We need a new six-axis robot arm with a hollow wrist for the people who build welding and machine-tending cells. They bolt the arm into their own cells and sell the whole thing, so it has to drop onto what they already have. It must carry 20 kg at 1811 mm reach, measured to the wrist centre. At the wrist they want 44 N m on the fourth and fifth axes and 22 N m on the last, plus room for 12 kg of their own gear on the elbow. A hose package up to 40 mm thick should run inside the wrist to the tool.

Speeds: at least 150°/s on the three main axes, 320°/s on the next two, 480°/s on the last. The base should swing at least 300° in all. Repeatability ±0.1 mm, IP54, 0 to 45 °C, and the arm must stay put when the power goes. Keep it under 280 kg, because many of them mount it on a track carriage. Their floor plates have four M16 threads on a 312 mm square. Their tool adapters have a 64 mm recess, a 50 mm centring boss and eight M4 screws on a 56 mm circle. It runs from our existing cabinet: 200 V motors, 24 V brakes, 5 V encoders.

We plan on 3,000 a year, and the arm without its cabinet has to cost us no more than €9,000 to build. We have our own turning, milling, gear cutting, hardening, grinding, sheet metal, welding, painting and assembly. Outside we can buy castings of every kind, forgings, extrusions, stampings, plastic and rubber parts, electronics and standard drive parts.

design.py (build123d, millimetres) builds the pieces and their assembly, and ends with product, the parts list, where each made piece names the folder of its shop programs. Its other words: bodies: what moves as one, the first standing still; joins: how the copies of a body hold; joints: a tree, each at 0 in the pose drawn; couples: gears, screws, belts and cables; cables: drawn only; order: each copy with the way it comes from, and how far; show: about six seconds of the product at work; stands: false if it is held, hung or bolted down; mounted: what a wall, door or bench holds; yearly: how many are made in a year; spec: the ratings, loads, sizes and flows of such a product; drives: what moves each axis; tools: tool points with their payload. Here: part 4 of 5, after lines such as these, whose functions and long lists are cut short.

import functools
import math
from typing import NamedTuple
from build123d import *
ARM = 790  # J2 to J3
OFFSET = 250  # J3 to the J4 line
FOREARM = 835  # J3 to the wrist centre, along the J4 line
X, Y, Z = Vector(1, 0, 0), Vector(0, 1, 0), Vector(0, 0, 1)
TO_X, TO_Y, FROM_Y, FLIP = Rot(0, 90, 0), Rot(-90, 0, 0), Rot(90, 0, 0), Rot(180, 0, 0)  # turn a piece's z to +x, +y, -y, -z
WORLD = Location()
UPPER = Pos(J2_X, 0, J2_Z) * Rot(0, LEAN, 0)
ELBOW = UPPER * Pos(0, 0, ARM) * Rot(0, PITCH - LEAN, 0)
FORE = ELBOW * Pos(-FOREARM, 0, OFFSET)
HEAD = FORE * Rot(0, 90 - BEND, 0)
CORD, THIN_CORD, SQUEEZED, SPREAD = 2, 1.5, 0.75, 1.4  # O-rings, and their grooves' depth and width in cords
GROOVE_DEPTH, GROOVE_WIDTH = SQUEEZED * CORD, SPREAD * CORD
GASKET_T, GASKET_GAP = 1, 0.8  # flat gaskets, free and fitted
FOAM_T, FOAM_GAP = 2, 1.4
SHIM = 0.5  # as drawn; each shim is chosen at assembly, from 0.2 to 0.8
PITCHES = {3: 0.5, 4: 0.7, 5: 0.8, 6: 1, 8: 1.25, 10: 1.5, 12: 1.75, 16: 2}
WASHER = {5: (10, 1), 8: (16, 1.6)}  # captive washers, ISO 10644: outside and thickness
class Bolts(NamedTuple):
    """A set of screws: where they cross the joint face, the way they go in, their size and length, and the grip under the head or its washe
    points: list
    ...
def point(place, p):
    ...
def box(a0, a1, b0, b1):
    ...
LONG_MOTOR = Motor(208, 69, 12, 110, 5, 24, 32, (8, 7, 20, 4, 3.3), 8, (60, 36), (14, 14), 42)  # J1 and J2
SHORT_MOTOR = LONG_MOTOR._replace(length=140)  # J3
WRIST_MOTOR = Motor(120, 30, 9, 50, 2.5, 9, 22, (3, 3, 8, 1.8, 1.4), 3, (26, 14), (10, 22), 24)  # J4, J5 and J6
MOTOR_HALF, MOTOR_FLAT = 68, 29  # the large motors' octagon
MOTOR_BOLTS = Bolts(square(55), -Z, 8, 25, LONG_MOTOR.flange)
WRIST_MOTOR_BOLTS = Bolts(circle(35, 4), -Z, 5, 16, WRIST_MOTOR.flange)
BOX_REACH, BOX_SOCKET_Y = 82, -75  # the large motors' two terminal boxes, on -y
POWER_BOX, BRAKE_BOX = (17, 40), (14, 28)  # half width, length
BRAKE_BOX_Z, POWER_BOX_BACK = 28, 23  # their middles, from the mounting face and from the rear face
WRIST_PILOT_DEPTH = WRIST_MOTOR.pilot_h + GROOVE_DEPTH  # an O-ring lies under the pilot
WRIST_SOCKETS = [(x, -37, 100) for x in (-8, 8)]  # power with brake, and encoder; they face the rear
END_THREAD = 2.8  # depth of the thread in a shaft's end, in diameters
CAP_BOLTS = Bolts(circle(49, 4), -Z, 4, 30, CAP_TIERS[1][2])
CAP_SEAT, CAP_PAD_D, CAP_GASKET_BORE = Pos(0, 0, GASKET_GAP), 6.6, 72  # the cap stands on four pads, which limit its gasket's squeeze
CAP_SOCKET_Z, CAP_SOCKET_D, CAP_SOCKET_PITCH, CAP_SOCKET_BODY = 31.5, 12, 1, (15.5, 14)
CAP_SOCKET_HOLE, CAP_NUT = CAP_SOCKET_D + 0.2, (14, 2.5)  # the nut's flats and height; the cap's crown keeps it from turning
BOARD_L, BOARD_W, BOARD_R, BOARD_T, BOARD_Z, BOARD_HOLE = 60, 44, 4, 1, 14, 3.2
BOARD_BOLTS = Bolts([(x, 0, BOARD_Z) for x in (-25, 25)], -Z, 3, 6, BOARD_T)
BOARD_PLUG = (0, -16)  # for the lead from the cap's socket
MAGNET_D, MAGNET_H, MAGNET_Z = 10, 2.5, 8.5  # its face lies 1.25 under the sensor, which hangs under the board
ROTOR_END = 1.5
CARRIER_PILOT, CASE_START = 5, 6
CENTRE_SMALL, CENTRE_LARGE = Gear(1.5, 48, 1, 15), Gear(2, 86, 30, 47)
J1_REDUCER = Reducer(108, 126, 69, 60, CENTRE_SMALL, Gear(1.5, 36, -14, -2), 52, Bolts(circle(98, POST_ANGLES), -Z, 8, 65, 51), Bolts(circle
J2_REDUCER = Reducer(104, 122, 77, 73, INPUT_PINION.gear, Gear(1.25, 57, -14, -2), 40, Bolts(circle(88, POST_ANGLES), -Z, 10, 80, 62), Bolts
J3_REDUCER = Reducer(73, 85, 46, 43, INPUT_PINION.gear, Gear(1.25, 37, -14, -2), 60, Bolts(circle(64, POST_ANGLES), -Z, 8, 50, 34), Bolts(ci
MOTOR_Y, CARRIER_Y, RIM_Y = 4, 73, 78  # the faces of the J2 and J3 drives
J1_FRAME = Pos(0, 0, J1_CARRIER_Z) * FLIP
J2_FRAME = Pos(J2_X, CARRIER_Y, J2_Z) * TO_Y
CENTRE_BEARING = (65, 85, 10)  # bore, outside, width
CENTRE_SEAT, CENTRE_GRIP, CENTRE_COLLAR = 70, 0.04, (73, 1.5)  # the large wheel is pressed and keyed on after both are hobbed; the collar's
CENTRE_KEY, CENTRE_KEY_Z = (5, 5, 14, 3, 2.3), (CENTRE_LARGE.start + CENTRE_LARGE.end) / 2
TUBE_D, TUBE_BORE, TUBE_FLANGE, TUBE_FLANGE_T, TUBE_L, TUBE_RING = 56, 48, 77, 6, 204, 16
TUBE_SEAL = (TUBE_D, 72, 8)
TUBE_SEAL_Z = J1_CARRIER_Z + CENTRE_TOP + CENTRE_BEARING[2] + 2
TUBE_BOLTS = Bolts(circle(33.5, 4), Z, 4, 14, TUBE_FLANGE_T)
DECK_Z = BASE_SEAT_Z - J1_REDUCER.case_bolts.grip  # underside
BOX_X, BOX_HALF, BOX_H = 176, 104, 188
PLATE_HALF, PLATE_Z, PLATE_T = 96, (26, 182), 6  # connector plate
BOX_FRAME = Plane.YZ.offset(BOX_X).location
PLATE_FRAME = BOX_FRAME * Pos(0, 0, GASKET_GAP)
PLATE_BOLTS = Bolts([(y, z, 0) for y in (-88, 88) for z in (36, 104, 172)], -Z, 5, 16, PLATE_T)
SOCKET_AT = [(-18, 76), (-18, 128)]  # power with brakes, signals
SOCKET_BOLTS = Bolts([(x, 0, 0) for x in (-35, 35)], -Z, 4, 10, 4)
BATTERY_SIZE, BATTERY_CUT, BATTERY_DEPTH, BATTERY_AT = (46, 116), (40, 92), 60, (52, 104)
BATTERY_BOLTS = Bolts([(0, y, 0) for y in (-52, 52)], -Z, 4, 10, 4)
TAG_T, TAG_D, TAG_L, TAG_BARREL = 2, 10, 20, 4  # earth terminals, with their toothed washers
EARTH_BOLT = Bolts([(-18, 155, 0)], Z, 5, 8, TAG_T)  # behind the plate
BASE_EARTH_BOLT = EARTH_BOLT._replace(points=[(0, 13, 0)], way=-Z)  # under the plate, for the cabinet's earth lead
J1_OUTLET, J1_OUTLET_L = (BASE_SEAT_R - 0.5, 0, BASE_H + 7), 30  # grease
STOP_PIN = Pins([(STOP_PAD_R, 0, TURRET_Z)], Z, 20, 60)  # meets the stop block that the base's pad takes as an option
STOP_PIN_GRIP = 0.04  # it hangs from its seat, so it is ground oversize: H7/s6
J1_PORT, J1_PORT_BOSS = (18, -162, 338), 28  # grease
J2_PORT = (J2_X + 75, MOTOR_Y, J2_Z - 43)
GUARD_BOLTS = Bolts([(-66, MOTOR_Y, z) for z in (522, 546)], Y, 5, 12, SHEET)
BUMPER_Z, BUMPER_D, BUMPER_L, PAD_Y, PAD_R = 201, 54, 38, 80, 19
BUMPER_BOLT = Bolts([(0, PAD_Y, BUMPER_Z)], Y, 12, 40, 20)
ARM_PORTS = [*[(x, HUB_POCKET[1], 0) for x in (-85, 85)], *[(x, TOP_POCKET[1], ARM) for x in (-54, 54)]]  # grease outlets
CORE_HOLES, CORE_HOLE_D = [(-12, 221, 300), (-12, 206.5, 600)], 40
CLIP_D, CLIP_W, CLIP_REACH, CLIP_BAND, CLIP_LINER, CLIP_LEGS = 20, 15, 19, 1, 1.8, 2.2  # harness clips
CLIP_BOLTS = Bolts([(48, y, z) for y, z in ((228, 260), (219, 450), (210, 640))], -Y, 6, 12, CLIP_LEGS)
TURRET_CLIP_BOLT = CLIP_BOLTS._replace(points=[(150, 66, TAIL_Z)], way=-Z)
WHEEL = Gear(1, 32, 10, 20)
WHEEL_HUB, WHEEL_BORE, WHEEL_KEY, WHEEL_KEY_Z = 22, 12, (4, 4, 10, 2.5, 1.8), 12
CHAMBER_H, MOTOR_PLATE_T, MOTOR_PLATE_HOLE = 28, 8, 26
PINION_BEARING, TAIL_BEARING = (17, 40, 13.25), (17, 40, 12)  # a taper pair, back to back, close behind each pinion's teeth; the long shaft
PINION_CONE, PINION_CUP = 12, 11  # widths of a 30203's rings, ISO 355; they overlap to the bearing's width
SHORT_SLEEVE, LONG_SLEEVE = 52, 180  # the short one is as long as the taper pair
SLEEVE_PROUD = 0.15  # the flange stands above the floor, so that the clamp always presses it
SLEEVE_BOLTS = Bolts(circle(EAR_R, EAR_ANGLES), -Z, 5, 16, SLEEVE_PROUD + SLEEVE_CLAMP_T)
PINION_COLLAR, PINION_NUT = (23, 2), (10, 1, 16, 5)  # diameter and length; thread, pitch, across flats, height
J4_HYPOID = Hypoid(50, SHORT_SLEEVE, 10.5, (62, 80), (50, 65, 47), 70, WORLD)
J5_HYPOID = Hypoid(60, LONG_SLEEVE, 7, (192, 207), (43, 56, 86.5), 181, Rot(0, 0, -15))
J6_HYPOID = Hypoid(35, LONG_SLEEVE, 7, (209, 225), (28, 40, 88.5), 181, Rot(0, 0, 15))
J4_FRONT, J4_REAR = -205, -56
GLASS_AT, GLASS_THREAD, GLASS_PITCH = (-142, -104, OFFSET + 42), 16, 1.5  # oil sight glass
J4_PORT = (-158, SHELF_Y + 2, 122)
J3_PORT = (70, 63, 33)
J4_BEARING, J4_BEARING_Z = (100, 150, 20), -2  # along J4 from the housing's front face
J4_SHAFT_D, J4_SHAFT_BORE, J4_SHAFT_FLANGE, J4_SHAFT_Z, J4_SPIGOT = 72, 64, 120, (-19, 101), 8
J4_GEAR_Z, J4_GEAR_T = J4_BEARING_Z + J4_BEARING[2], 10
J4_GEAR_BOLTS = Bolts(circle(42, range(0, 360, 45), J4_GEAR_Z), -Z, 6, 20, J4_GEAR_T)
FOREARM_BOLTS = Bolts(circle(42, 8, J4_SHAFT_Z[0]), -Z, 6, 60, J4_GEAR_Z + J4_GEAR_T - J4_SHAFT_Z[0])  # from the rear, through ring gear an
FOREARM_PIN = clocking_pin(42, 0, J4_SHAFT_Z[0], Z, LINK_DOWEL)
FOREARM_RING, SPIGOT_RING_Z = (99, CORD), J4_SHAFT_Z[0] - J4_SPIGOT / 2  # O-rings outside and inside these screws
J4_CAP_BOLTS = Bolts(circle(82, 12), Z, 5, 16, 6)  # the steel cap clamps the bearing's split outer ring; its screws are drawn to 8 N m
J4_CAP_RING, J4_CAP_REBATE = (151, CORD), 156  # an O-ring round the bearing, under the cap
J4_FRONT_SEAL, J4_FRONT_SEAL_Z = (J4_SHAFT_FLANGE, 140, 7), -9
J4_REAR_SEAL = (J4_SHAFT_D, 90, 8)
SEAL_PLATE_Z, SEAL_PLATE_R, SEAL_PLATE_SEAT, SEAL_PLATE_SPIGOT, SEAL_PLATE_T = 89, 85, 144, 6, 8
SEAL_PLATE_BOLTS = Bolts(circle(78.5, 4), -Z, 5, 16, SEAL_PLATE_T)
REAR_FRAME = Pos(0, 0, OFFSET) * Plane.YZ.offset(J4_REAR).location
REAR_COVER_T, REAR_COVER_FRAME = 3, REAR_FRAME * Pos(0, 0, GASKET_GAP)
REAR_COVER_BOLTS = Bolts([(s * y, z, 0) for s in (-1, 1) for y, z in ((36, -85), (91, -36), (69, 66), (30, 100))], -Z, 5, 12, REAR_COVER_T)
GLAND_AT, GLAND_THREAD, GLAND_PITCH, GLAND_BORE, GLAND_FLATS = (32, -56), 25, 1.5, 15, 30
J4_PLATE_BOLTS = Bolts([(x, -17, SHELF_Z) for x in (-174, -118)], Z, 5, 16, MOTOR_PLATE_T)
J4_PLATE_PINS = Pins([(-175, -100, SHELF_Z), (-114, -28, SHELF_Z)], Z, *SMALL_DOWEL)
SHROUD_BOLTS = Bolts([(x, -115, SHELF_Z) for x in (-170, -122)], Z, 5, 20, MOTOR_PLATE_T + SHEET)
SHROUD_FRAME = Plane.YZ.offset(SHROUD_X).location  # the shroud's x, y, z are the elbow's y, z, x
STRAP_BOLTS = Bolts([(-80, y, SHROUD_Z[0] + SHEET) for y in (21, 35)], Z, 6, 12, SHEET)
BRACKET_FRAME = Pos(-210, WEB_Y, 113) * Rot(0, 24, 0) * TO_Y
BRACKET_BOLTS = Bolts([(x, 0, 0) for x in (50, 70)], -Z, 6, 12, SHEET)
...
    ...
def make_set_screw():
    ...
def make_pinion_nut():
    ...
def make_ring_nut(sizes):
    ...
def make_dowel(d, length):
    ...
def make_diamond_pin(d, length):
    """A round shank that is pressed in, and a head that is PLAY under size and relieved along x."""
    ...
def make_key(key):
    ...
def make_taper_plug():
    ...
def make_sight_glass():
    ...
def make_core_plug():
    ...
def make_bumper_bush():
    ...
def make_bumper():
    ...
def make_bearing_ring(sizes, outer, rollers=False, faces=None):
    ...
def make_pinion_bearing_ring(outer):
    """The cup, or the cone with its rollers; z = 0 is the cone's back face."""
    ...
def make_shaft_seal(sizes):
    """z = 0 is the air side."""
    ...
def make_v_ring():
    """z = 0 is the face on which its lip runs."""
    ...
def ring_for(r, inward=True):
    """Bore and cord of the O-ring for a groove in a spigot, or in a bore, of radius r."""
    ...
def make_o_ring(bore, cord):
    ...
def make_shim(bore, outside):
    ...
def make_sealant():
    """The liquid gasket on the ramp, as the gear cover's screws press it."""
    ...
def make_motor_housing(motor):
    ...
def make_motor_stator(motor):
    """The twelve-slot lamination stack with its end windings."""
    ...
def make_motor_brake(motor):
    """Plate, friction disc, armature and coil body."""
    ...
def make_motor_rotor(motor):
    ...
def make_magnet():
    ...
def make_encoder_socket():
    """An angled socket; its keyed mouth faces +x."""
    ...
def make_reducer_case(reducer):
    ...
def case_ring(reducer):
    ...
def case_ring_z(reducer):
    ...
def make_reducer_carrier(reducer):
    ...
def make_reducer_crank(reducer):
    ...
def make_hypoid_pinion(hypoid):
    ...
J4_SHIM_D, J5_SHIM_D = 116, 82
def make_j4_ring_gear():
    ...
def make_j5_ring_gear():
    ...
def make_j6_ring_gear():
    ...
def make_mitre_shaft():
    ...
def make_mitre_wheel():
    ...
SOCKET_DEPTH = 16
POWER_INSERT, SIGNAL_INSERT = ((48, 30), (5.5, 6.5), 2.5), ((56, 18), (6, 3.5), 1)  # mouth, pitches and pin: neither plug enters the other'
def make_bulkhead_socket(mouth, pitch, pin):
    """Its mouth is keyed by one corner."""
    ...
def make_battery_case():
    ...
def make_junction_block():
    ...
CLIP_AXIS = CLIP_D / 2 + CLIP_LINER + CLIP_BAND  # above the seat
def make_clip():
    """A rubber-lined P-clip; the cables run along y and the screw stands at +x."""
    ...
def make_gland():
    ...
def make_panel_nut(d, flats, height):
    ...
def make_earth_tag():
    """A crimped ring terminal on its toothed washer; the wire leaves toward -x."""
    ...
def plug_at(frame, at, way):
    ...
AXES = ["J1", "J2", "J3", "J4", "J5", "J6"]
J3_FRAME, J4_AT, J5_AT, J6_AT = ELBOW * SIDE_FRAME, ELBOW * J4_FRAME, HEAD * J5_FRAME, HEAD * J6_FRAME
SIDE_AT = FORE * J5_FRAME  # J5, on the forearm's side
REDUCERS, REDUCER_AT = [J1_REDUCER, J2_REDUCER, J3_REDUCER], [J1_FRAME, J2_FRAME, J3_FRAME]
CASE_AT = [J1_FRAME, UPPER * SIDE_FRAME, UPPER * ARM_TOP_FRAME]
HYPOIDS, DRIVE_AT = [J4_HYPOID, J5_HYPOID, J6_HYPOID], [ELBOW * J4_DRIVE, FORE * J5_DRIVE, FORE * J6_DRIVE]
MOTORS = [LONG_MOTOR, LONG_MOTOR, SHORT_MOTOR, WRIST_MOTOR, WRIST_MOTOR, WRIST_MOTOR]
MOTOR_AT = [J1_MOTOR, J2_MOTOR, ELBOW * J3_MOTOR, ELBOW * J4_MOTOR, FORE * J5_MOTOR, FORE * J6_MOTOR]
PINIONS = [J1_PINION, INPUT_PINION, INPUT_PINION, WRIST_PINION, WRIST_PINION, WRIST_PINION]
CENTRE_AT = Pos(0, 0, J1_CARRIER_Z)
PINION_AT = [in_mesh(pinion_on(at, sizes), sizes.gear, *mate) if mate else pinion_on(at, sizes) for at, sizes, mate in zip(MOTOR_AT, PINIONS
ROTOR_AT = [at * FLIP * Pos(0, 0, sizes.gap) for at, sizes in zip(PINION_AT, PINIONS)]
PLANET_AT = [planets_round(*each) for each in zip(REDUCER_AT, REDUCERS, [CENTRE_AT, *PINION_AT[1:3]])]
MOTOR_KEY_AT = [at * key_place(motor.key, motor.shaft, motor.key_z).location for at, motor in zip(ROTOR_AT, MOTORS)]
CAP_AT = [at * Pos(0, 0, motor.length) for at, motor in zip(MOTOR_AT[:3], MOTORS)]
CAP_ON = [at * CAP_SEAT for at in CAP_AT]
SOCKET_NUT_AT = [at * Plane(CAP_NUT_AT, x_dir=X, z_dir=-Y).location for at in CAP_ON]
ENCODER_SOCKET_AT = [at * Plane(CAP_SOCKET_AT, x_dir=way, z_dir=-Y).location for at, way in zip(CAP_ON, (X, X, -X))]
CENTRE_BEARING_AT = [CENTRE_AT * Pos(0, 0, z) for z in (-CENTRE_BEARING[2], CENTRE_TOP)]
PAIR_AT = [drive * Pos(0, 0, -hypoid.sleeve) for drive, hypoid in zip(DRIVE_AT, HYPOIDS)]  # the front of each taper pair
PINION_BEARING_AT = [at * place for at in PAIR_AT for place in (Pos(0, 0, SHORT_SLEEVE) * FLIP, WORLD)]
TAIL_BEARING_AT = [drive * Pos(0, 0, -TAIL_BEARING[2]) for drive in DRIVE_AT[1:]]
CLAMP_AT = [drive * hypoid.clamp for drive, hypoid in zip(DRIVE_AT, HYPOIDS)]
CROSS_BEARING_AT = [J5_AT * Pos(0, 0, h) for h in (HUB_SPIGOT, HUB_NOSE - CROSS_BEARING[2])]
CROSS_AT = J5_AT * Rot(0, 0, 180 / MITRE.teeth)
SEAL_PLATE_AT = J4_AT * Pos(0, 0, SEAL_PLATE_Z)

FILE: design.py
TUBE_AT, SOCKETS_AT, BATTERY_CASE_AT = Pos(0, 0, DECK_Z), [PLATE_FRAME * Pos(*at, PLATE_T) for at in SOCKET_AT], PLATE_FRAME * Pos(*BATTERY_AT, PLATE_T)
BUMPER_AT = plug_at(UPPER, BUMPER_BOLT.points[0], -Y)
CLIP_AT = [*[UPPER * Pos(x - CLIP_REACH, y, z) * TO_Y for x, y, z in CLIP_BOLTS.points], Pos(TURRET_CLIP_BOLT.points[0]) * Rot(0, 0, 180) * Pos(-CLIP_REACH, 0, 0)]
CENTRE_KEY_AT = CENTRE_AT * key_place(CENTRE_KEY, CENTRE_SEAT, CENTRE_KEY_Z).location
PLUG_AT = [plug_at(WORLD, J1_PORT, -Y), plug_at(WORLD, J2_PORT, -Y), plug_at(ELBOW, J3_PORT, X), plug_at(ELBOW, J4_PORT, -Y), plug_at(FORE, OIL_PORT, -Y), *[plug_at(UPPER, at, Y) for at in ARM_PORTS],
           plug_at(WORLD, J1_OUTLET, X), plug_at(HEAD, VENT, Y)]
EARTH_TAG_AT = [PLATE_FRAME * Pos(EARTH_BOLT.points[0]) * FLIP, BOX_FRAME * Pos(BASE_EARTH_BOLT.points[0])]


def pinion_screw(k):
    sizes = PINIONS[k]
    return Bolts([(0, 0, sizes.depth)], -Z, sizes.motor.end_screw, sizes.screw_l, sizes.gear.end - sizes.depth).at(PINION_AT[k])


# Plain cap screws are of class 12.9; where their heads bear on aluminium they are drawn to a quarter of their proof load.
# Those with a captive washer hold the wrist, on aluminium: class 10.9, M8 at 24 N m (18 kN) and M5 at 6 N m (7 kN), which puts 130 MPa under the washers.
# Screws and nuts of the drives and links are set with a medium thread locker, which also seals the threads that open into oil; it is not drawn
SCREWS = {  # each name's sets, in the order of their copies
    "Cable tube screw": [TUBE_BOLTS.at(TUBE_AT)],
    "Connector plate screw": [PLATE_BOLTS.at(PLATE_FRAME)],
    "Socket screw": [*[SOCKET_BOLTS.at(at) for at in SOCKETS_AT], BATTERY_BOLTS.at(BATTERY_CASE_AT)],
    "Earth screw": [EARTH_BOLT.at(PLATE_FRAME), BASE_EARTH_BOLT.at(BOX_FRAME)],
    **{f"{axis} carrier screw": [reducer.carrier_bolts.at(at)] for axis, reducer, at in zip(AXES, REDUCERS, REDUCER_AT)},
    **{f"{axis} case screw": [reducer.case_bolts.at(at)] for axis, reducer, at in zip(AXES, REDUCERS, CASE_AT)},
    "Motor screw": [MOTOR_BOLTS.at(at) for at in MOTOR_AT[:3]],
    "Wrist motor screw": [WRIST_MOTOR_BOLTS.at(at) for at in MOTOR_AT[3:]],
    "Encoder cap screw": [CAP_BOLTS.at(at) for at in CAP_ON],
    "Encoder board screw": [BOARD_BOLTS.at(at) for at in CAP_AT],
    "J1 pinion screw": [pinion_screw(0)],
    "Input pinion screw": [pinion_screw(k) for k in (1, 2)],
    "Wrist pinion screw": [pinion_screw(k) for k in (3, 4, 5)],
    "Guard screw": [GUARD_BOLTS],
    "Bumper screw": [BUMPER_BOLT.at(UPPER)],
    "Clip screw": [CLIP_BOLTS.at(UPPER), TURRET_CLIP_BOLT],
    "J4 cap screw": [J4_CAP_BOLTS.at(J4_AT)],
    "J4 gear screw": [J4_GEAR_BOLTS.at(J4_AT)],
    "Forearm screw": [FOREARM_BOLTS.at(J4_AT)],
    "Seal plate screw": [SEAL_PLATE_BOLTS.at(SEAL_PLATE_AT)],
    "Rear cover screw": [REAR_COVER_BOLTS.at(ELBOW * REAR_COVER_FRAME)],
    "J4 plate screw": [J4_PLATE_BOLTS.at(ELBOW)],
    "Shroud screw": [SHROUD_BOLTS.at(ELBOW)],
    "Strap screw": [STRAP_BOLTS.at(ELBOW)],
    "Bracket screw": [BRACKET_BOLTS.at(ELBOW * BRACKET_FRAME)],
    "Junction screw": [BLOCK_BOLTS.at(ELBOW * BLOCK_FRAME)],
    "Wrist screw": [WRIST_BOLTS.at(FORE)],
    "Motor cover screw": [COVER_BOLTS.at(FORE)],
    "Wrist plate screw": [WRIST_PLATE_BOLTS.at(FORE * WRIST_PLATE_FRAME)],
    "Clamp ring screw": [CLAMP_BOLTS.at(SIDE_AT)],
    "Gear cover screw": [GEAR_COVER_BOLTS.at(SIDE_AT)],
    "J5 gear screw": [J5_GEAR_BOLTS.at(J5_AT)],
    "Wrist head screw": [HEAD_BOLTS.at(J5_AT)],
    "J6 ring screw": [J6_RING_BOLTS.at(J6_AT)],
}
DOWELS = {  # each name's sets in the order of their copies, each with the piece that it is pressed into
    "Dowel": [(WRIST_PINS.at(FORE), "Wrist housing")],
    "Reducer dowel": [(J1_REDUCER.case_pin.at(J1_FRAME), "Base"), (J1_REDUCER.carrier_pin.at(J1_FRAME), "Turret"), (J2_REDUCER.carrier_pin.at(J2_FRAME), "Turret"), (J2_REDUCER.case_pin.at(CASE_AT[1]), "Upper arm")],
    "Link dowel": [(J3_REDUCER.case_pin.at(CASE_AT[2]), "Upper arm"), (J3_REDUCER.carrier_pin.at(J3_FRAME), "Elbow housing"), (FOREARM_PIN.at(J4_AT), "J4 shaft")],
    "Small dowel": [(J4_PLATE_PINS.at(ELBOW), "Elbow housing"), (WRIST_PLATE_PINS.at(FORE * WRIST_PLATE_FRAME), "Wrist housing"), (GEAR_COVER_PINS.at(SIDE_AT), "Wrist housing"), (HEAD_PIN.at(J5_AT), "J5 hub")],
    "J1 stop pin": [(STOP_PIN, "Turret")],
}

# The flat faces under the gear cover, the wrist housing and the two motor plates take anaerobic flange sealant; it is not drawn
O_RINGS = {  # bore and cord, places
    **{f"{axis} carrier O-ring": (ring_for(reducer.bore), [at * Pos(0, 0, CARRIER_PILOT / 2)]) for axis, reducer, at in zip(AXES, REDUCERS, REDUCER_AT)},
    **{f"{axis} case O-ring": (case_ring(reducer), [at * Pos(0, 0, case_ring_z(reducer))]) for axis, reducer, at in zip(AXES, REDUCERS, CASE_AT)},
    "Motor O-ring": (ring_for(LONG_MOTOR.pilot / 2), [at * Pos(0, 0, -LONG_MOTOR.pilot_h / 2) for at in MOTOR_AT[:3]]),
    "Cable tube O-ring": (ring_for(TUBE_D / 2), [TUBE_AT * Pos(0, 0, TUBE_RING)]),
    "Seal plate O-ring": (ring_for(SEAL_PLATE_SEAT / 2), [SEAL_PLATE_AT * Pos(0, 0, -SEAL_PLATE_SPIGOT / 2)]),
    "J4 cap O-ring": (J4_CAP_RING, [J4_AT * Pos(0, 0, GROOVE_DEPTH / 2)]),
    "Wrist motor O-ring": ((WRIST_MOTOR.pilot - 2 * CORD, CORD), [at * Pos(0, 0, GROOVE_DEPTH / 2 - WRIST_PILOT_DEPTH) for at in MOTOR_AT[3:]]),
    "J4 spigot O-ring": (ring_for(J4_SHAFT_D / 2), [J4_AT * Pos(0, 0, SPIGOT_RING_Z)]),
    "Forearm O-ring": (FOREARM_RING, [J4_AT * Pos(0, 0, J4_SHAFT_Z[0] - GROOVE_DEPTH / 2)]),
    "Guide tube O-ring": (ring_for(GUIDE_D / 2, False), [FORE * Pos(GUIDE_RING_X, 0, 0) * TO_X]),
    "J5 hub O-ring": (ring_for(MITRE_ROOM_D / 2), [J5_AT * Pos(0, 0, HUB_RING_H)]),
    "J6 O-ring": (J6_O_RING, [J6_AT * Pos(0, 0, (HEAD_FACE + J6_REBATE[1]) / 2)]),
}
SHIMS = {  # bore and outside, places; pinion shims set the hypoids' contact, gear and mitre shims the backlash, inner and outer shims only the nip on the crossed roller bearings
    "Pinion shim": ((PINION_BEARING[0], PINION_COLLAR[0]), [at * Pos(0, 0, -SHIM) for at in PAIR_AT]),
    "J6 gear shim": ((CROSS_BEARING[0], MITRE_SPACER[0]), [J5_AT * Pos(0, 0, HUB_NOSE)]),
    "Mitre shaft shim": ((CROSS_BEARING[0], MITRE_SPACER[0]), [J5_AT * Pos(0, 0, HUB_SPIGOT - SHIM)]),
    "Mitre wheel shim": ((FLANGE_NUT[0], 68), [J6_AT * Pos(0, 0, J6_BEARING_D - SHIM)]),
    "J4 inner shim": ((J4_BEARING[0], J4_SHIM_D), [J4_AT * Pos(0, 0, J4_GEAR_Z)]),
    "J4 outer shim": ((130, J4_BEARING[1]), [J4_AT * Pos(0, 0, J4_BEARING_Z - SHIM)]),
    "J5 inner shim": ((J5_BEARING[0], J5_SHIM_D), [J5_AT * Pos(0, 0, GEAR_COVER_H)]),
    "J5 outer shim": ((J5_WEB_BORE, J5_BEARING[1]), [J5_AT * Pos(0, 0, GEAR_COVER_H)]),
    "J6 outer shim": ((80, J6_BEARING[1]), [J6_AT * Pos(0, 0, J6_STEP - SHIM)]),
}


def screws(name):
    return [(place, make_cap_screw(bolts.d, bolts.length, bolts.washer)) for bolts in SCREWS[name] for place in bolts.places]


def dowels(name, grip=0):
    return [(place, (make_diamond_pin if pins.relief else make_dowel)(pins.d + grip, pins.length)) for pins, _ in DOWELS[name] for place in pins.places]


def o_rings(name):
    return [(place, make_o_ring(*O_RINGS[name][0])) for place in O_RINGS[name][1]]


def shims(name):
    return [(place, make_shim(*SHIMS[name][0])) for place in SHIMS[name][1]]


if __name__ == "__main__":
    cap, board, input_pinion, wrist_pinion, wheel, long_sleeve = make_encoder_cap(), make_encoder_board(), make_input_pinion(), make_wrist_pinion(), make_spur_wheel(), make_long_sleeve()
    cranks = [make_reducer_crank(reducer) for reducer in REDUCERS]
    encoder_socket, magnet, holder, plug, core_plug, clip, short_spacer = make_encoder_socket(), make_magnet(), make_magnet_holder(), make_taper_plug(), make_core_plug(), make_clip(), make_short_spacer()
    button_screw, pinion_nut, sleeve_clamp, cap_gasket, socket_nut, earth_tag = make_button_screw(), make_pinion_nut(), make_sleeve_clamp(), make_cap_gasket(), make_panel_nut(CAP_SOCKET_D, *CAP_NUT), make_earth_tag()
    assembly = Compound(children=[
        WORLD * make_base(),  # Base-1
        PLATE_FRAME * make_connector_plate(),  # Connector plate-1
        BOX_FRAME * Pos(0, 0, (GASKET_GAP - GASKET_T) / 2) * make_plate_gasket(),  # Plate gasket-1
        TUBE_AT * make_cable_tube(),  # Cable tube-1
        WORLD * make_turret(),  # Turret-1
        Pos(0, MOTOR_Y, 0) * FROM_Y * make_cable_guard(),  # Cable guard-1
        CENTRE_AT * make_centre_gear(),  # Centre gear-1
        CENTRE_AT * Pos(0, 0, CENTRE_LARGE.start) * make_centre_wheel(),  # Centre wheel-1
        PINION_AT[0] * make_j1_pinion(),  # J1 pinion-1
        *[place * input_pinion for place in PINION_AT[1:3]],  # Input pinion
        *[place * wrist_pinion for place in PINION_AT[3:]],  # Wrist pinion
        *[place * cap for place in CAP_ON],  # Encoder cap
        *[place * cap_gasket for place in CAP_AT],  # Cap gasket
        *[place * Pos(0, 0, BOARD_Z) * board for place in CAP_AT],  # Encoder board
        *[place * Pos(0, 0, ROTOR_END) * holder for place in CAP_AT],  # Magnet holder
        UPPER * make_upper_arm(),  # Upper arm-1
        ELBOW * make_elbow_housing(),  # Elbow housing-1
        J4_AT * make_j4_shaft(),  # J4 shaft-1
        J4_AT * Pos(0, 0, J4_GEAR_Z) * make_j4_gear_shim(),  # J4 gear shim-1
        J4_AT * make_j4_bearing_cap(),  # J4 bearing cap-1
        SEAL_PLATE_AT * make_j4_seal_plate(),  # J4 seal plate-1
        ELBOW * REAR_COVER_FRAME * make_rear_cover(),  # Rear cover-1
        ELBOW * REAR_FRAME * Pos(0, 0, (GASKET_GAP - GASKET_T) / 2) * make_rear_gasket(),  # Rear gasket-1
        ELBOW * J4_PLATE_FRAME * make_j4_motor_plate(),  # J4 motor plate-1
        ELBOW * SHROUD_FRAME * make_shroud(),  # Shroud-1
        ELBOW * BRACKET_FRAME * make_harness_bracket(),  # Harness bracket-1
        DRIVE_AT[0] * make_short_sleeve(),  # Short sleeve-1
        *[place * long_sleeve for place in DRIVE_AT[1:]],  # Long sleeve
        *[place * Pos(0, 0, SLEEVE_PROUD) * sleeve_clamp for place in CLAMP_AT],  # Sleeve clamp
        *[place * Pos(0, 0, PINION_CONE) * short_spacer for place in PAIR_AT],  # Short spacer
        *[place * Pos(0, 0, SHORT_SLEEVE) * make_long_spacer() for place in PAIR_AT[1:]],  # Long spacer
        J5_AT * Pos(0, 0, HUB_SPIGOT + CROSS_BEARING[2]) * make_mitre_spacer(),  # Mitre spacer-1
        *[place * wheel for place in DRIVE_AT],  # Spur wheel
        FORE * make_forearm(),  # Forearm-1
        FORE * make_motor_cover(),  # Motor cover-1
        SIDE_AT * Pos(0, 0, JOINT_H + (GASKET_GAP - GASKET_T) / 2) * make_cover_gasket(),  # Cover gasket-1
        FORE * WRIST_PLATE_FRAME * Pos(0, 0, FOAM_GAP - FOAM_T) * make_seam_gasket(),  # Seam gasket-1
        FORE * make_wrist_housing(),  # Wrist housing-1
        FORE * make_gear_cover(),  # Gear cover-1
        FORE * WRIST_PLATE_FRAME * make_wrist_motor_plate(),  # Wrist motor plate-1
        FORE * Pos(FOREARM_NOSE, 0, 0) * TO_X * make_guide_tube(),  # Guide tube-1
        SIDE_AT * Pos(0, 0, GEAR_COVER_H) * make_j5_clamp_ring(),  # J5 clamp ring-1
        J5_AT * make_j5_hub(),  # J5 hub-1
        J5_AT * Pos(0, 0, GEAR_COVER_H) * make_j5_gear_shim(),  # J5 gear shim-1
        HEAD * make_wrist_head(),  # Wrist head-1
        J6_AT * make_j6_bearing_ring(),  # J6 bearing ring-1
        J6_AT * make_tool_flange(),  # Tool flange-1
        J6_AT * Pos(0, 0, MITRE_DISH) * FLIP * make_flange_nut(),  # Flange nut-1

        *[place * make_motor_housing(LONG_MOTOR) for place in MOTOR_AT[:2]],  # Long motor housing
        *[place * make_motor_stator(LONG_MOTOR) for place in MOTOR_AT[:2]],  # Long motor stator
        *[place * Pos(0, 0, LONG_MOTOR.brake_z) * make_motor_brake(LONG_MOTOR) for place in MOTOR_AT[:2]],  # Long motor brake
        *[place * make_motor_rotor(LONG_MOTOR) for place in ROTOR_AT[:2]],  # Long motor rotor
        MOTOR_AT[2] * make_motor_housing(SHORT_MOTOR),  # Short motor housing-1
        MOTOR_AT[2] * make_motor_stator(SHORT_MOTOR),  # Short motor stator-1
        MOTOR_AT[2] * Pos(0, 0, SHORT_MOTOR.brake_z) * make_motor_brake(SHORT_MOTOR),  # Short motor brake-1
        ROTOR_AT[2] * make_motor_rotor(SHORT_MOTOR),  # Short motor rotor-1
        *[place * make_motor_housing(WRIST_MOTOR) for place in MOTOR_AT[3:]],  # Wrist motor housing
        *[place * make_motor_stator(WRIST_MOTOR) for place in MOTOR_AT[3:]],  # Wrist motor stator
        *[place * Pos(0, 0, WRIST_MOTOR.brake_z) * make_motor_brake(WRIST_MOTOR) for place in MOTOR_AT[3:]],  # Wrist motor brake
        *[place * make_motor_rotor(WRIST_MOTOR) for place in ROTOR_AT[3:]],  # Wrist motor rotor
        *[place * make_key(LONG_MOTOR.key) for place in MOTOR_KEY_AT[:3]],  # Motor key
        *[place * make_key(WRIST_MOTOR.key) for place in MOTOR_KEY_AT[3:]],  # Wrist motor key
        *[place * Pos(0, 0, MAGNET_Z) * magnet for place in CAP_AT],  # Encoder magnet
        *[place * encoder_socket for place in ENCODER_SOCKET_AT],  # Encoder socket
        *[place * socket_nut for place in SOCKET_NUT_AT],  # Socket nut

        CASE_AT[0] * make_reducer_case(J1_REDUCER),  # J1 reducer case-1
        REDUCER_AT[0] * make_reducer_carrier(J1_REDUCER),  # J1 reducer carrier-1
        *[place * cranks[0] for place in PLANET_AT[0]],  # J1 reducer crank
        CASE_AT[1] * make_reducer_case(J2_REDUCER),  # J2 reducer case-1
        REDUCER_AT[1] * make_reducer_carrier(J2_REDUCER),  # J2 reducer carrier-1
        *[place * cranks[1] for place in PLANET_AT[1]],  # J2 reducer crank
        CASE_AT[2] * make_reducer_case(J3_REDUCER),  # J3 reducer case-1
        REDUCER_AT[2] * make_reducer_carrier(J3_REDUCER),  # J3 reducer carrier-1
        *[place * cranks[2] for place in PLANET_AT[2]],  # J3 reducer crank
        DRIVE_AT[0] * make_hypoid_pinion(J4_HYPOID),  # J4 hypoid pinion-1
        DRIVE_AT[1] * make_hypoid_pinion(J5_HYPOID),  # J5 hypoid pinion-1
        DRIVE_AT[2] * make_hypoid_pinion(J6_HYPOID),  # J6 hypoid pinion-1
        J4_AT * make_j4_ring_gear(),  # J4 ring gear-1
        J5_AT * make_j5_ring_gear(),  # J5 ring gear-1
        CROSS_AT * make_j6_ring_gear(),  # J6 ring gear-1
        CROSS_AT * make_mitre_shaft(),  # Mitre gear shaft-1
        J6_AT * make_mitre_wheel(),  # Mitre wheel-1
        *[place * key_place(WHEEL_KEY, WHEEL_BORE, WHEEL_KEY_Z).location * make_key(WHEEL_KEY) for place in DRIVE_AT],  # Wheel key
        J6_AT * key_place(FLANGE_KEY, FLANGE_NUT[0], FLANGE_KEY_D).location * make_key(FLANGE_KEY),  # Flange key-1
        CENTRE_KEY_AT * make_key(CENTRE_KEY),  # Centre key-1
        *[place * Pos(0, 0, WHEEL.end) * pinion_nut for place in DRIVE_AT],  # Wheel nut
        CROSS_AT * Pos(0, 0, J6_GEAR_H) * make_ring_nut(CROSS_NUT),  # Mitre shaft nut-1

        CENTRE_BEARING_AT[0] * make_bearing_ring(CENTRE_BEARING, True),  # J1 reducer bearing outer ring-1
        CENTRE_BEARING_AT[0] * make_bearing_ring(CENTRE_BEARING, False),  # J1 reducer bearing inner ring-1
        CENTRE_BEARING_AT[1] * make_bearing_ring(CENTRE_BEARING, True),  # Centre bearing outer ring-1
        CENTRE_BEARING_AT[1] * make_bearing_ring(CENTRE_BEARING, False),  # Centre bearing inner ring-1
        *[place * make_pinion_bearing_ring(True) for place in PINION_BEARING_AT],  # Pinion bearing outer ring
        *[place * make_pinion_bearing_ring(False) for place in PINION_BEARING_AT],  # Pinion bearing inner ring
        *[place * make_bearing_ring(TAIL_BEARING, True) for place in TAIL_BEARING_AT],  # Tail bearing outer ring
        *[place * make_bearing_ring(TAIL_BEARING, False) for place in TAIL_BEARING_AT],  # Tail bearing inner ring
        *[place * make_bearing_ring(CROSS_BEARING, True) for place in CROSS_BEARING_AT],  # Mitre bearing outer ring
        *[place * make_bearing_ring(CROSS_BEARING, False) for place in CROSS_BEARING_AT],  # Mitre bearing inner ring
        J4_AT * Pos(0, 0, J4_BEARING_Z) * make_bearing_ring(J4_BEARING, True, True),  # J4 bearing outer ring-1
        J4_AT * Pos(0, 0, J4_BEARING_Z) * make_bearing_ring(J4_BEARING, False, True),  # J4 bearing inner ring-1
        J5_AT * Pos(0, 0, J5_BEARING_H) * make_bearing_ring(J5_BEARING, True, True),  # J5 bearing outer ring-1
        J5_AT * Pos(0, 0, J5_BEARING_H) * make_bearing_ring(J5_BEARING, False, True),  # J5 bearing inner ring-1
        J6_AT * Pos(0, 0, J6_BEARING_D) * make_bearing_ring(J6_BEARING, True, True),  # J6 bearing outer ring-1
        J6_AT * Pos(0, 0, J6_BEARING_D) * make_bearing_ring(J6_BEARING, False, True),  # J6 bearing inner ring-1
        Pos(0, 0, TUBE_SEAL_Z + TUBE_SEAL[2]) * FLIP * make_shaft_seal(TUBE_SEAL),  # Cable tube seal-1
        J4_AT * Pos(0, 0, J4_FRONT_SEAL_Z - J4_FRONT_SEAL[2]) * make_shaft_seal(J4_FRONT_SEAL),  # J4 front seal-1
        SEAL_PLATE_AT * Pos(0, 0, J4_REAR_SEAL[2] - SEAL_PLATE_SPIGOT) * FLIP * make_shaft_seal(J4_REAR_SEAL),  # J4 rear seal-1
        SIDE_AT * Pos(0, 0, JOINT_H) * make_shaft_seal(J5_SEAL),  # J5 seal-1
        J6_AT * Pos(0, 0, J6_RING_END) * FLIP * make_shaft_seal(J6_FRONT_SEAL),  # J6 front seal-1
        J6_AT * Pos(0, 0, J6_REAR_SEAL_D) * make_shaft_seal(J6_REAR_SEAL),  # J6 rear seal-1
        ELBOW * V_RING_AT * make_v_ring(),  # Guide tube seal-1
        *[place * ring for place, ring in o_rings("J1 carrier O-ring")],  # J1 carrier O-ring
        *[place * ring for place, ring in o_rings("J2 carrier O-ring")],  # J2 carrier O-ring
        *[place * ring for place, ring in o_rings("J3 carrier O-ring")],  # J3 carrier O-ring
        *[place * ring for place, ring in o_rings("J1 case O-ring")],  # J1 case O-ring
        *[place * ring for place, ring in o_rings("J2 case O-ring")],  # J2 case O-ring
        *[place * ring for place, ring in o_rings("J3 case O-ring")],  # J3 case O-ring
        *[place * ring for place, ring in o_rings("Motor O-ring")],  # Motor O-ring
        *[place * ring for place, ring in o_rings("Cable tube O-ring")],  # Cable tube O-ring
        *[place * ring for place, ring in o_rings("Seal plate O-ring")],  # Seal plate O-ring
        *[place * ring for place, ring in o_rings("J4 cap O-ring")],  # J4 cap O-ring
        *[place * ring for place, ring in o_rings("Wrist motor O-ring")],  # Wrist motor O-ring
        *[place * ring for place, ring in o_rings("J4 spigot O-ring")],  # J4 spigot O-ring
        *[place * ring for place, ring in o_rings("Forearm O-ring")],  # Forearm O-ring
        *[place * ring for place, ring in o_rings("Guide tube O-ring")],  # Guide tube O-ring
        *[place * ring for place, ring in o_rings("J5 hub O-ring")],  # J5 hub O-ring
        *[place * ring for place, ring in o_rings("J6 O-ring")],  # J6 O-ring
        *[place * shim for place, shim in shims("Pinion shim")],  # Pinion shim
        *[place * shim for place, shim in shims("J6 gear shim")],  # J6 gear shim
        *[place * shim for place, shim in shims("Mitre shaft shim")],  # Mitre shaft shim
        *[place * shim for place, shim in shims("Mitre wheel shim")],  # Mitre wheel shim
        *[place * shim for place, shim in shims("J4 inner shim")],  # J4 inner shim
        *[place * shim for place, shim in shims("J4 outer shim")],  # J4 outer shim
        *[place * shim for place, shim in shims("J5 inner shim")],  # J5 inner shim
        *[place * shim for place, shim in shims("J5 outer shim")],  # J5 outer shim
        *[place * shim for place, shim in shims("J6 outer shim")],  # J6 outer shim
        FORE * make_sealant(),  # Gear cover sealant-1
        *[place * plug for place in PLUG_AT],  # Port plug
        plug_at(ELBOW, GLASS_AT, -Y) * make_sight_glass(),  # Sight glass-1
        *[plug_at(UPPER, at, Y) * core_plug for at in CORE_HOLES],  # Core plug
        BUMPER_AT * make_bumper(),  # Bumper-1
        BUMPER_AT * make_bumper_bush(),  # Bumper bush-1

        SOCKETS_AT[0] * make_bulkhead_socket(*POWER_INSERT),  # Bulkhead socket-1
        SOCKETS_AT[1] * make_bulkhead_socket(*SIGNAL_INSERT),  # Signal socket-1
        BATTERY_CASE_AT * make_battery_case(),  # Battery case-1
        *[place * clip for place in CLIP_AT],  # Harness clip
        ELBOW * BLOCK_FRAME * make_junction_block(),  # Junction block-1
        ELBOW * REAR_COVER_FRAME * Pos(*GLAND_AT, REAR_COVER_T) * make_gland(),  # Cable gland-1
        ELBOW * REAR_COVER_FRAME * Pos(*GLAND_AT) * make_panel_nut(GLAND_THREAD, GLAND_FLATS, 4),  # Gland nut-1
        *[place * earth_tag for place in EARTH_TAG_AT],  # Earth terminal

        *[place * pin for place, pin in dowels("Dowel")],  # Dowel
        *[place * pin for place, pin in dowels("Reducer dowel")],  # Reducer dowel
        *[place * pin for place, pin in dowels("Link dowel")],  # Link dowel
        *[place * pin for place, pin in dowels("Small dowel")],  # Small dowel
        *[place * pin for place, pin in dowels("J1 stop pin", STOP_PIN_GRIP)],  # J1 stop pin
        plug_at(FORE, Vector(GUIDE_SCREW) + Y * (GUIDE_SCREW_L - GUIDE_DOG[1]), Y) * make_set_screw(),  # Guide tube screw-1
        *[place * button_screw for at in CLAMP_AT for place in SLEEVE_BOLTS.at(at).places],  # Sleeve screw
        *[place * screw for place, screw in screws("Cable tube screw")],  # Cable tube screw
        *[place * screw for place, screw in screws("Connector plate screw")],  # Connector plate screw
        *[place * screw for place, screw in screws("Socket screw")],  # Socket screw
        *[place * screw for place, screw in screws("Earth screw")],  # Earth screw
        *[place * screw for place, screw in screws("J1 carrier screw")],  # J1 carrier screw
        *[place * screw for place, screw in screws("J2 carrier screw")],  # J2 carrier screw
        *[place * screw for place, screw in screws("J3 carrier screw")],  # J3 carrier screw
        *[place * screw for place, screw in screws("J1 case screw")],  # J1 case screw
        *[place * screw for place, screw in screws("J2 case screw")],  # J2 case screw
        *[place * screw for place, screw in screws("J3 case screw")],  # J3 case screw
        *[place * screw for place, screw in screws("Motor screw")],  # Motor screw
        *[place * screw for place, screw in screws("Wrist motor screw")],  # Wrist motor screw
        *[place * screw for place, screw in screws("Encoder cap screw")],  # Encoder cap screw
        *[place * screw for place, screw in screws("Encoder board screw")],  # Encoder board screw
        *[place * screw for place, screw in screws("J1 pinion screw")],  # J1 pinion screw
        *[place * screw for place, screw in screws("Input pinion screw")],  # Input pinion screw
        *[place * screw for place, screw in screws("Wrist pinion screw")],  # Wrist pinion screw
        *[place * screw for place, screw in screws("Guard screw")],  # Guard screw
        *[place * screw for place, screw in screws("Bumper screw")],  # Bumper screw
        *[place * screw for place, screw in screws("Clip screw")],  # Clip screw
        *[place * screw for place, screw in screws("J4 cap screw")],  # J4 cap screw
        *[place * screw for place, screw in screws("J4 gear screw")],  # J4 gear screw
        *[place * screw for place, screw in screws("Forearm screw")],  # Forearm screw
        *[place * screw for place, screw in screws("Seal plate screw")],  # Seal plate screw
        *[place * screw for place, screw in screws("Rear cover screw")],  # Rear cover screw
        *[place * screw for place, screw in screws("J4 plate screw")],  # J4 plate screw
        *[place * screw for place, screw in screws("Shroud screw")],  # Shroud screw
        *[place * screw for place, screw in screws("Strap screw")],  # Strap screw
        *[place * screw for place, screw in screws("Bracket screw")],  # Bracket screw
        *[place * screw for place, screw in screws("Junction screw")],  # Junction screw
        *[place * screw for place, screw in screws("Wrist screw")],  # Wrist screw
        *[place * screw for place, screw in screws("Motor cover screw")],  # Motor cover screw
        *[place * screw for place, screw in screws("Wrist plate screw")],  # Wrist plate screw
        *[place * screw for place, screw in screws("Clamp ring screw")],  # Clamp ring screw
        *[place * screw for place, screw in screws("Gear cover screw")],  # Gear cover screw
        *[place * screw for place, screw in screws("J5 gear screw")],  # J5 gear screw
        *[place * screw for place, screw in screws("Wrist head screw")],  # Wrist head screw
        *[place * screw for place, screw in screws("J6 ring screw")],  # J6 ring screw
    ])


# ================================================================ harness
def cable(d, *legs):
    """A cable along legs of (body, frame, corners); each corner is a bend of 3.6 diameters' radius."""
    corners = [(body, point(frame, p)) for body, frame, points in legs for p in points]
    through = [(corners[0][0], corners[0][1], corners[1][1] - corners[0][1])]
    for (_, a), (body, b), (_, c) in zip(corners, corners[1:], corners[2:]):
        into, out = (b - a).normalized(), (c - b).normalized()
        reach = 3.6 * d * math.tan(math.radians(into.get_angle(out)) / 2)
        through += [(body, b - into * reach, into), (body, b + out * reach, out)] if reach > 0.5 else [(body, b, out)]
    through.append((*corners[-1], corners[-1][1] - corners[-2][1]))
    return {"d": d, "finish": "black rubber", "through": [[body, xyz(p), xyz(way.normalized())] for body, p, way in through]}


def xyz(v):
    return [round(c, 4) for c in v]


def up_the_tube(socket, spot):
    """From the back of a socket on the base to a spot of the J1 tube."""
    y, z = SOCKET_AT[socket]
    return "base", WORLD, [(BOX_X + GASKET_GAP + PLATE_T - SOCKET_DEPTH, y + spot[1], z + spot[0] / 2), (spot[0], spot[1], z + spot[0] / 2), (*spot, DECK_Z)]


def motor_lead(k, box_sizes, z, way):
    """The last leg of a lead, into a large motor's terminal box."""
    return "turret" if k < 2 else "elbow", MOTOR_AT[k], [(way * (box_sizes[0] + (30 if k else 17)), BOX_SOCKET_Y, z), (way * box_sizes[0], BOX_SOCKET_Y, z)]


def power_lead(k, way=1):
    return motor_lead(k, POWER_BOX, MOTORS[k].length - POWER_BOX_BACK, way)


def brake_lead(k, way=1):
    return motor_lead(k, BRAKE_BOX, BRAKE_BOX_Z, way)


def encoder_lead(k):
    d, length = CAP_SOCKET_BODY
    return "turret" if k < 2 else "elbow", ENCODER_SOCKET_AT[k], [(d / 2 + (28 if k else 20), 0, length / 2), (d / 2, 0, length / 2)]


def wrist_lead(k, socket):
    x, y, z = WRIST_SOCKETS[socket]
    return "elbow" if k < 4 else "forearm", MOTOR_AT[k], [(x, y, z + 34), (x, y, z)]


def turret_cable(d, socket, spot, corners, lead):
    return cable(d, up_the_tube(socket, spot), ("turret", WORLD, [(*spot, corners[0]), *corners[1:]]), lead)

def arm_cable(d, socket, spot, shift):
    """Up the J1 tube, through the turret's clip, in a loop round J2 and through the arm's three clips; then outboard of the arm over the J3 axis,
    and in to the junction through the sector that the arm never sweeps."""
    clips = [point(UPPER.inverse() * at, (shift, 0, CLIP_AXIS)) for at in CLIP_AT[:3]]
    held, inlet = point(CLIP_AT[3], (-shift, 0, CLIP_AXIS)), point(BLOCK_FRAME, (*list(INLETS)[socket], BLOCK_SIZE[2]))
    return cable(d, up_the_tube(socket, spot), ("turret", WORLD, [(*spot, 490), (held.X, 0, 490), (held.X, 0, held.Z), held, held + Y * 70, (60, 280 + shift, 360), (-130, 290 + shift, 420)]),
                 ("upper arm", UPPER, [clips[0] + Vector(0, 4, -90), *clips, (shift, J3_LOOP_Y + shift, ARM - 40)]),
                 ("elbow", ELBOW, [(-30 + shift, J3_LOOP_Y + shift, 32 + shift), (inlet.X, J3_LOOP_Y - 12, inlet.Z), inlet]))


def elbow_cable(d, socket, z, corners, lead):
    """From under the junction, through the window of the web."""
    x = BLOCK_X + list(LOWER_SOCKETS)[socket]
    return cable(d, ("elbow", ELBOW, [(x, BLOCK_Y, BLOCK_Z - BLOCK_SIZE[1] / 2), (x, BLOCK_Y, z), *corners]), lead)


def round_j4(x, r, angle):
    """A point of the forearm's frame, by its distance from the J4 line and its angle from +y."""
    return Vector(x, r, 0).rotate(Axis.X, angle)


SLACK_TURN = [(0, 62, -95), (0, 54, -130), (0, 44, -160), (0, 35, -185), (6, 29.5, -205), (20, 29, -222), (42, 29, -234)]  # forward, radius, angle


def wrist_cable(socket, k, angle, *corners):
    """From the top of the junction through the gland, in a loose half turn round the guide tube, and on between that and J4's shaft.
    The leads are laid, with their plugs, through the open shaft before the guide tube goes in, and one by one through the gland before its slit seal does."""
    x, (dy, dz) = BLOCK_X + list(UPPER_SOCKETS)[socket], box(-3.2, 3.2, -3.2, 3.2)[socket]
    y, z, top = GLAND_AT[0] + dy, OFFSET + GLAND_AT[1] + dz, BLOCK_Z + BLOCK_SIZE[1] / 2
    lane, gap, last = J4_REAR - 20 - 5.5 * socket, (J4_SHAFT_BORE + GUIDE_D) / 4, SLACK_TURN[-1][2] - 6
    turn = [round_j4(FOREARM + lane - forward, r, a + (angle - last) * (n + 1) / len(SLACK_TURN)) for n, (forward, r, a) in enumerate(SLACK_TURN)]
    return cable(5, ("elbow", ELBOW, [(x, BLOCK_Y, top), (x, BLOCK_Y, top + 22 + dz), (0, BLOCK_Y + dy, top + 22 + dz), (0, y, z), (lane, y, z)]), ("elbow", FORE, turn[:4]),
                 ("forearm", FORE, [*turn[4:], round_j4(FOREARM + lane - 80, gap, angle), round_j4(FOREARM_END - 45, gap, angle), *[round_j4(*corner) for corner in corners]]), wrist_lead(k, socket % 2))


BLOCK_X, BLOCK_Y, BLOCK_Z = point(BLOCK_FRAME, (0, 0, BLOCK_SIZE[2] / 2))
J3_LOOP_Y = 224
# The cabinet holds the mains breaker, the six-axis amplifier with its fuses, and the stop unit; its two cables end at the base's sockets.
# Motor rail: 200 V three-phase from the amplifier, by the power socket. J1 and J2 take 13 A rated and 40 A peak on 4 x 2.5 mm2, J3 6 A and 20 A on 4 x 1.5 mm2,
#   J4 to J6 2.7 A and 9 A each on 4 x 0.5 mm2. J1 and J2 have cables of their own; J3 to J6 share the arm's power cable as far as the junction.
# Brake rail: 24 V, 3.5 A from the amplifier's six brake outputs, by the power socket: 0.8 A to each large motor's brake box, 0.3 A in each wrist motor's power lead.
# Encoder rail: 5 V, 1 A with six RS-485 pairs to the amplifier's encoder inputs, by the signal socket; J3 to J6 share the arm's signal cable as far as the junction.
# Battery rail: 3.6 V, under 1 mA, through a 0.2 A fuse from the case on the connector plate to the signal socket; it keeps the encoders' turn counts.
#   It lies under the encoder rail, so the boards' diodes draw on it only while that is off. The angle sensor is then shut off: two magnetic latches
#   of 1.5 uA each, a quarter turn apart, wake the counter at every quarter turn, however fast, and these work down to 1.8 V.
# Earth: the power socket's earth pin is wired to the terminal behind the plate, the base has its own for the cabinet's earth lead, both on bare metal; each power lead has an earth core.
# Stop: the buttons on cabinet and pendant open two contactors ahead of the amplifier and cut the brake rail, so that springs close all six brakes.
# The leads' plugs, and the ties that hold the harness to the cable guard, are not drawn
# The wrist's gear cases, motors and plugs are IP67; gaskets, V-ring and gland close the motor cover and the cable room
CABLES = [
    turret_cable(10, 0, (5, -15), [470, (82, -45, 520), (82, -141, 577)], power_lead(0)),
    turret_cable(5, 0, (16, -9), [450, (80, -45, 450), (80, -140, 422)], brake_lead(0)),
    turret_cable(6, 1, (0, -2), [480, (78, -40, 560), (78, -112, 630)], encoder_lead(0)),
    turret_cable(10, 0, (-15, -4), [466, (-88, -50, 455)], power_lead(1)),
    turret_cable(5, 0, (-12, 9), [450], brake_lead(1)),
    turret_cable(6, 1, (-8, -15), [470, (-78, -45, 468), (-78, -205, 468)], encoder_lead(1)),
    arm_cable(12, 0, (2, 14), -4),
    arm_cable(8, 1, (15, 5), 6),
    elbow_cable(10, 2, 68, [(-96, -45, 62), (-92, -113, -30)], power_lead(2, -1)),
    elbow_cable(5, 3, 88, [(-84, -22, 84), (-80, -24, -50)], brake_lead(2, -1)),
    elbow_cable(6, 4, 86, [(-74, -10, 86), (-82, -60, 74), (-82, -148, -48)], encoder_lead(2)),
    elbow_cable(5, 0, 75, [(-124, 10, 72), (-106, -30, 60), (-106, -114, 30), (-106, -114, -37)], wrist_lead(3, 0)),
    elbow_cable(5, 1, 56, [(-113, 0, 52), (-104, -40, 45), (-100, -108, 20), (-96, -108, -37)], wrist_lead(3, 1)),
    wrist_cable(0, 4, -210, (520, 40, -185), (470, 46, -150)), wrist_cable(1, 4, -230, (520, 36, -205), (470, 38, -170)),
    wrist_cable(2, 5, -250, (490, 38, -228)), wrist_cable(3, 5, -270, (490, 44, -248)),
    *[cable(3, (body, at, [Vector(CAP_SOCKET_AT) + Y * 7, (*BOARD_PLUG, CAP_SOCKET_Z), (*BOARD_PLUG, BOARD_Z + BOARD_T - GASKET_GAP)])) for body, at in zip(("turret", "turret", "elbow"), CAP_ON)],
    cable(4, ("base", PLATE_FRAME, [(BATTERY_AT[0] - BATTERY_CUT[0] / 2, BATTERY_AT[1], -45), (SOCKET_AT[1][0] + 24, SOCKET_AT[1][1], -45), (SOCKET_AT[1][0] + 24, SOCKET_AT[1][1], PLATE_T - SOCKET_DEPTH)])),
    cable(3, ("base", PLATE_FRAME, [(SOCKET_AT[0][0] - 26, SOCKET_AT[0][1], PLATE_T - SOCKET_DEPTH), (SOCKET_AT[0][0] - 26, SOCKET_AT[0][1], -34), (-62, EARTH_BOLT.points[0][1], -34)]),
          ("base", EARTH_TAG_AT[0], [(-TAG_L - 24, 0, TAG_BARREL / 2 + 0.5), (-TAG_L, 0, TAG_BARREL / 2 + 0.5)])),
]


# ================================================================ product
def copies(name, numbers):
    return [f"{name}-{k}" for k in (range(1, numbers + 1) if isinstance(numbers, int) else numbers)]


def one(*names):
    return [f"{name}-1" for name in names]


def screw_set(name, k=None):
    """The copies of a screw: all, or those of its k-th set."""
    counts = [len(bolts.points) for bolts in SCREWS[name]]
    return copies(name, sum(counts) if k is None else range(sum(counts[:k]) + 1, sum(counts[:k + 1]) + 1))


def dowels_in(*pieces):
    """The dowels that are pressed into these pieces."""
    return [copy for copy, holder in DOWEL_COPIES if holder in pieces]


def all_of(*names):
    return [copy for name in names for copy in screw_set(name)]


def cap_screw(name, bolts):
    if not bolts.washer:
        return {name: {"bought": f"ISO4762 M{bolts.d}x{bolts.length}"}}
    what = f"socket head cap screw M{bolts.d}x{bolts.length}, class 10.9, with captive washer {sized(WASHER[bolts.d])}, ISO 10644"
    return {name: {"bought": what, "material": "bolt steel 23MnB4", "finish": "blackened steel", "threads": [thread(True, bolts.d, PITCHES[bolts.d], (0, 0, -bolts.shank), (0, 0, -2))]}}


def dowel_piece(pins):
    size = f"{pins.d}x{pins.length}"
    return {"bought": f"hardened and ground diamond locating pin {size}, shank p6, head f7, steel", "material": "bearing steel 100Cr6", "finish": STEEL} if pins.relief else {"bought": f"ISO2338 {size}"}


def thread(male, d, pitch, start, end):
    return {"male": male, "d": d, "pitch": pitch, "from": xyz(Vector(start)), "to": xyz(Vector(end))}


def tapped_for(bolts, depth=None):
    return [thread(False, bolts.d, PITCHES[bolts.d], p, Vector(p) + bolts.way * (depth or bolts.thread)) for p in bolts.points]


def made(name, material, finish, **more):
    return {name: {"folder": name.lower().replace(" ", "_"), "material": material, "finish": finish, **more}}


def bought(name, what, material, finish, grams, threads=None, **more):
    return {name: {"bought": what, "material": material, "finish": finish, "grams": grams, **({"threads": threads} if threads else {}), **more}}


def motor_pieces(name, what, motor, grams):
    large, end = motor.half > MOTOR_HALF, -motor.shaft_l
    rear = [t for bolts in (BOARD_BOLTS, CAP_BOLTS.at(CAP_SEAT)) for t in tapped_for(bolts.at(Pos(0, 0, motor.length)))] if large else None
    shaft = [thread(False, motor.end_screw, PITCHES[motor.end_screw], (0, 0, end), (0, 0, end + END_THREAD * motor.end_screw))]
    return {**bought(f"{name} housing", what, "aluminium A380", BLACK, grams[0], rear), **bought(f"{name} stator", what, "electrical steel M270-35A", "copper", grams[1]),
            **bought(f"{name} brake", what, "steel C45", "zinc steel", grams[2]), **bought(f"{name} rotor", what, "alloy steel 42CrMo4", STEEL, grams[3], shaft)}


def reducer_pieces(axis, what, reducer, grams):
    return {**bought(f"{axis} reducer case", what, GEAR_STEEL, BLACK, grams[0], tapped_for(reducer.case_bolts)), **bought(f"{axis} reducer carrier", what, GEAR_STEEL, "blackened steel", grams[1]),
            **bought(f"{axis} reducer crank", what, GEAR_STEEL, STEEL, grams[2])}


def hypoid_pieces(axis, hypoid, torque, grams):
    what = f"hypoid reducer set {hypoid.ratio}:1, ring {2 * hypoid.rim[1]} mm, {torque} N m, lapped pair"
    nut = [thread(True, *PINION_NUT[:2], (0, 0, WHEEL.end - 1), (0, 0, CHAMBER_H - 1))]
    return {**bought(f"{axis} ring gear", what, GEAR_STEEL, STEEL, grams[0]), **bought(f"{axis} hypoid pinion", what, GEAR_STEEL, STEEL, grams[1], nut)}


def bearing_pieces(name, what, grams):
    return {**bought(f"{name} outer ring", what, "bearing steel", STEEL, grams[0]), **bought(f"{name} inner ring", what, "bearing steel", STEEL, grams[1])}


def sized(sizes):
    return " x ".join(str(size) for size in sizes[:3])


YELLOW, GREY, BLACK, RED, ORANGE, STEEL = "#f6ec32 paint", "#3b3b3d paint", "#2e2e30 paint", "#d9302f plastic", "#d9781e paint", "ground steel"
GEAR_STEEL, ALUMINIUM = "case-hardening steel 16MnCr5", "aluminium 6061-T6"
CAST_ALUMINIUM = "aluminium A356"
DOWEL_COPIES = [(f"{name}-{k}", holder) for name, sets in DOWELS.items() for k, holder in enumerate([holder for pins, holder in sets for _ in pins.points], 1)]
SHEET_STEEL = "mild steel S235"
SEALS = {"Cable tube seal": (TUBE_SEAL, "Turret"), "J4 front seal": (J4_FRONT_SEAL, "J4 bearing cap"), "J4 rear seal": (J4_REAR_SEAL, "J4 seal plate"),
         "J5 seal": (J5_SEAL, "Wrist housing"), "J6 front seal": (J6_FRONT_SEAL, "J6 bearing ring"), "J6 rear seal": (J6_REAR_SEAL, "Wrist head")}
HOLLOW_REDUCER = "hollow cycloidal reducer with main seal, main and centre bearings, 980 N m rated, 2450 N m peak; tilting moment 2450 N m running, 4900 N m momentary"
MITRE_PAIR = f"mitre gear pair, module {MITRE.module}, {MITRE.teeth} teeth, hardened"
BUFFER = f"rubber stop buffer {BUMPER_D} x {BUMPER_L} on a steel bush, for M{BUMPER_BOLT.d}"
PIECES = {
    **made("Base", "cast iron", GREY),
    **made("Connector plate", "aluminium 5052-H32", GREY),
    **made("Plate gasket", "rubber", "black rubber"),  # NBR
    **made("Cable tube", "steel C45", "blackened steel"),
    **made("Turret", "ductile iron", YELLOW),
    **made("Cable guard", SHEET_STEEL, YELLOW),
    **made("Centre gear", GEAR_STEEL, STEEL),
    **made("Centre wheel", GEAR_STEEL, STEEL),
    **made("J1 pinion", GEAR_STEEL, STEEL),
    **made("Input pinion", GEAR_STEEL, STEEL),
    **made("Wrist pinion", GEAR_STEEL, STEEL),
    **made("Encoder cap", "PA6-GF30", RED),
    **made("Cap gasket", "rubber", "black rubber"),  # NBR
    **made("Encoder board", "FR4", "green"),
    **made("Magnet holder", "brass C360", "brass"),
    **made("Upper arm", "ductile iron", YELLOW),
    **made("Elbow housing", CAST_ALUMINIUM, YELLOW),
    **made("J4 shaft", "steel C45", STEEL),
    **made("J4 gear shim", "spring steel", STEEL),
    **made("J4 bearing cap", "steel C45", YELLOW),
    **made("J4 seal plate", ALUMINIUM, "aluminium"),
    **made("Rear cover", "aluminium 5052-H32", BLACK),
    **made("Rear gasket", "rubber", "black rubber"),  # NBR
    **made("J4 motor plate", ALUMINIUM, ORANGE),
    **made("Shroud", SHEET_STEEL, YELLOW),
    **made("Harness bracket", SHEET_STEEL, YELLOW),
    **made("Short sleeve", ALUMINIUM, "aluminium"),
    **made("Long sleeve", ALUMINIUM, "aluminium"),
    **made("Sleeve clamp", SHEET_STEEL, "blackened steel"),
    **made("Short spacer", "steel C45", STEEL),
    **made("Long spacer", "steel C45", STEEL),
    **made("Mitre spacer", "steel C45", STEEL),
    **made("Spur wheel", GEAR_STEEL, STEEL),
    **made("Forearm", CAST_ALUMINIUM, YELLOW),
    **made("Motor cover", CAST_ALUMINIUM, YELLOW),
    **made("Cover gasket", "rubber", "black rubber"),  # NBR
    **made("Seam gasket", "foam", "black rubber"),  # closed-cell NBR
    **made("Wrist housing", CAST_ALUMINIUM, YELLOW),
    **made("Gear cover", CAST_ALUMINIUM, YELLOW),
    **made("Wrist motor plate", ALUMINIUM, "aluminium"),
    **made("Guide tube", "acetal (POM)", "black plastic"),
    **made("J5 clamp ring", "steel C45", "blackened steel"),
    **made("J5 hub", "steel C45", STEEL),
    **made("J5 gear shim", "spring steel", STEEL),
    **made("Wrist head", CAST_ALUMINIUM, YELLOW),
    **made("J6 bearing ring", "steel C45", "blackened steel"),
    **made("Tool flange", "steel C45", "blackened steel", threads=[thread(True, *FLANGE_NUT[:2], (0, 0, FLANGE_NUT_D), (0, 0, MITRE_DISH + 3))]),
    **made("Flange nut", "steel C45", "blackened steel", threads=[thread(False, *FLANGE_NUT[:2], (0, 0, 0), (0, 0, FLANGE_NUT[3]))]),

    **motor_pieces("Long motor", "AC servo motor 2.5 kW, 200 V, 12 N m rated, 36 N m peak, up to 4000 rpm, 24 V brake of 20 N m, shaft seal", LONG_MOTOR, (3300, 4700, 1700, 2800)),
    **motor_pieces("Short motor", "AC servo motor 1.2 kW, 200 V, 5 N m rated, 15 N m peak, up to 4000 rpm, 24 V brake of 8 N m, shaft seal", SHORT_MOTOR, (2400, 2300, 1700, 1600)),
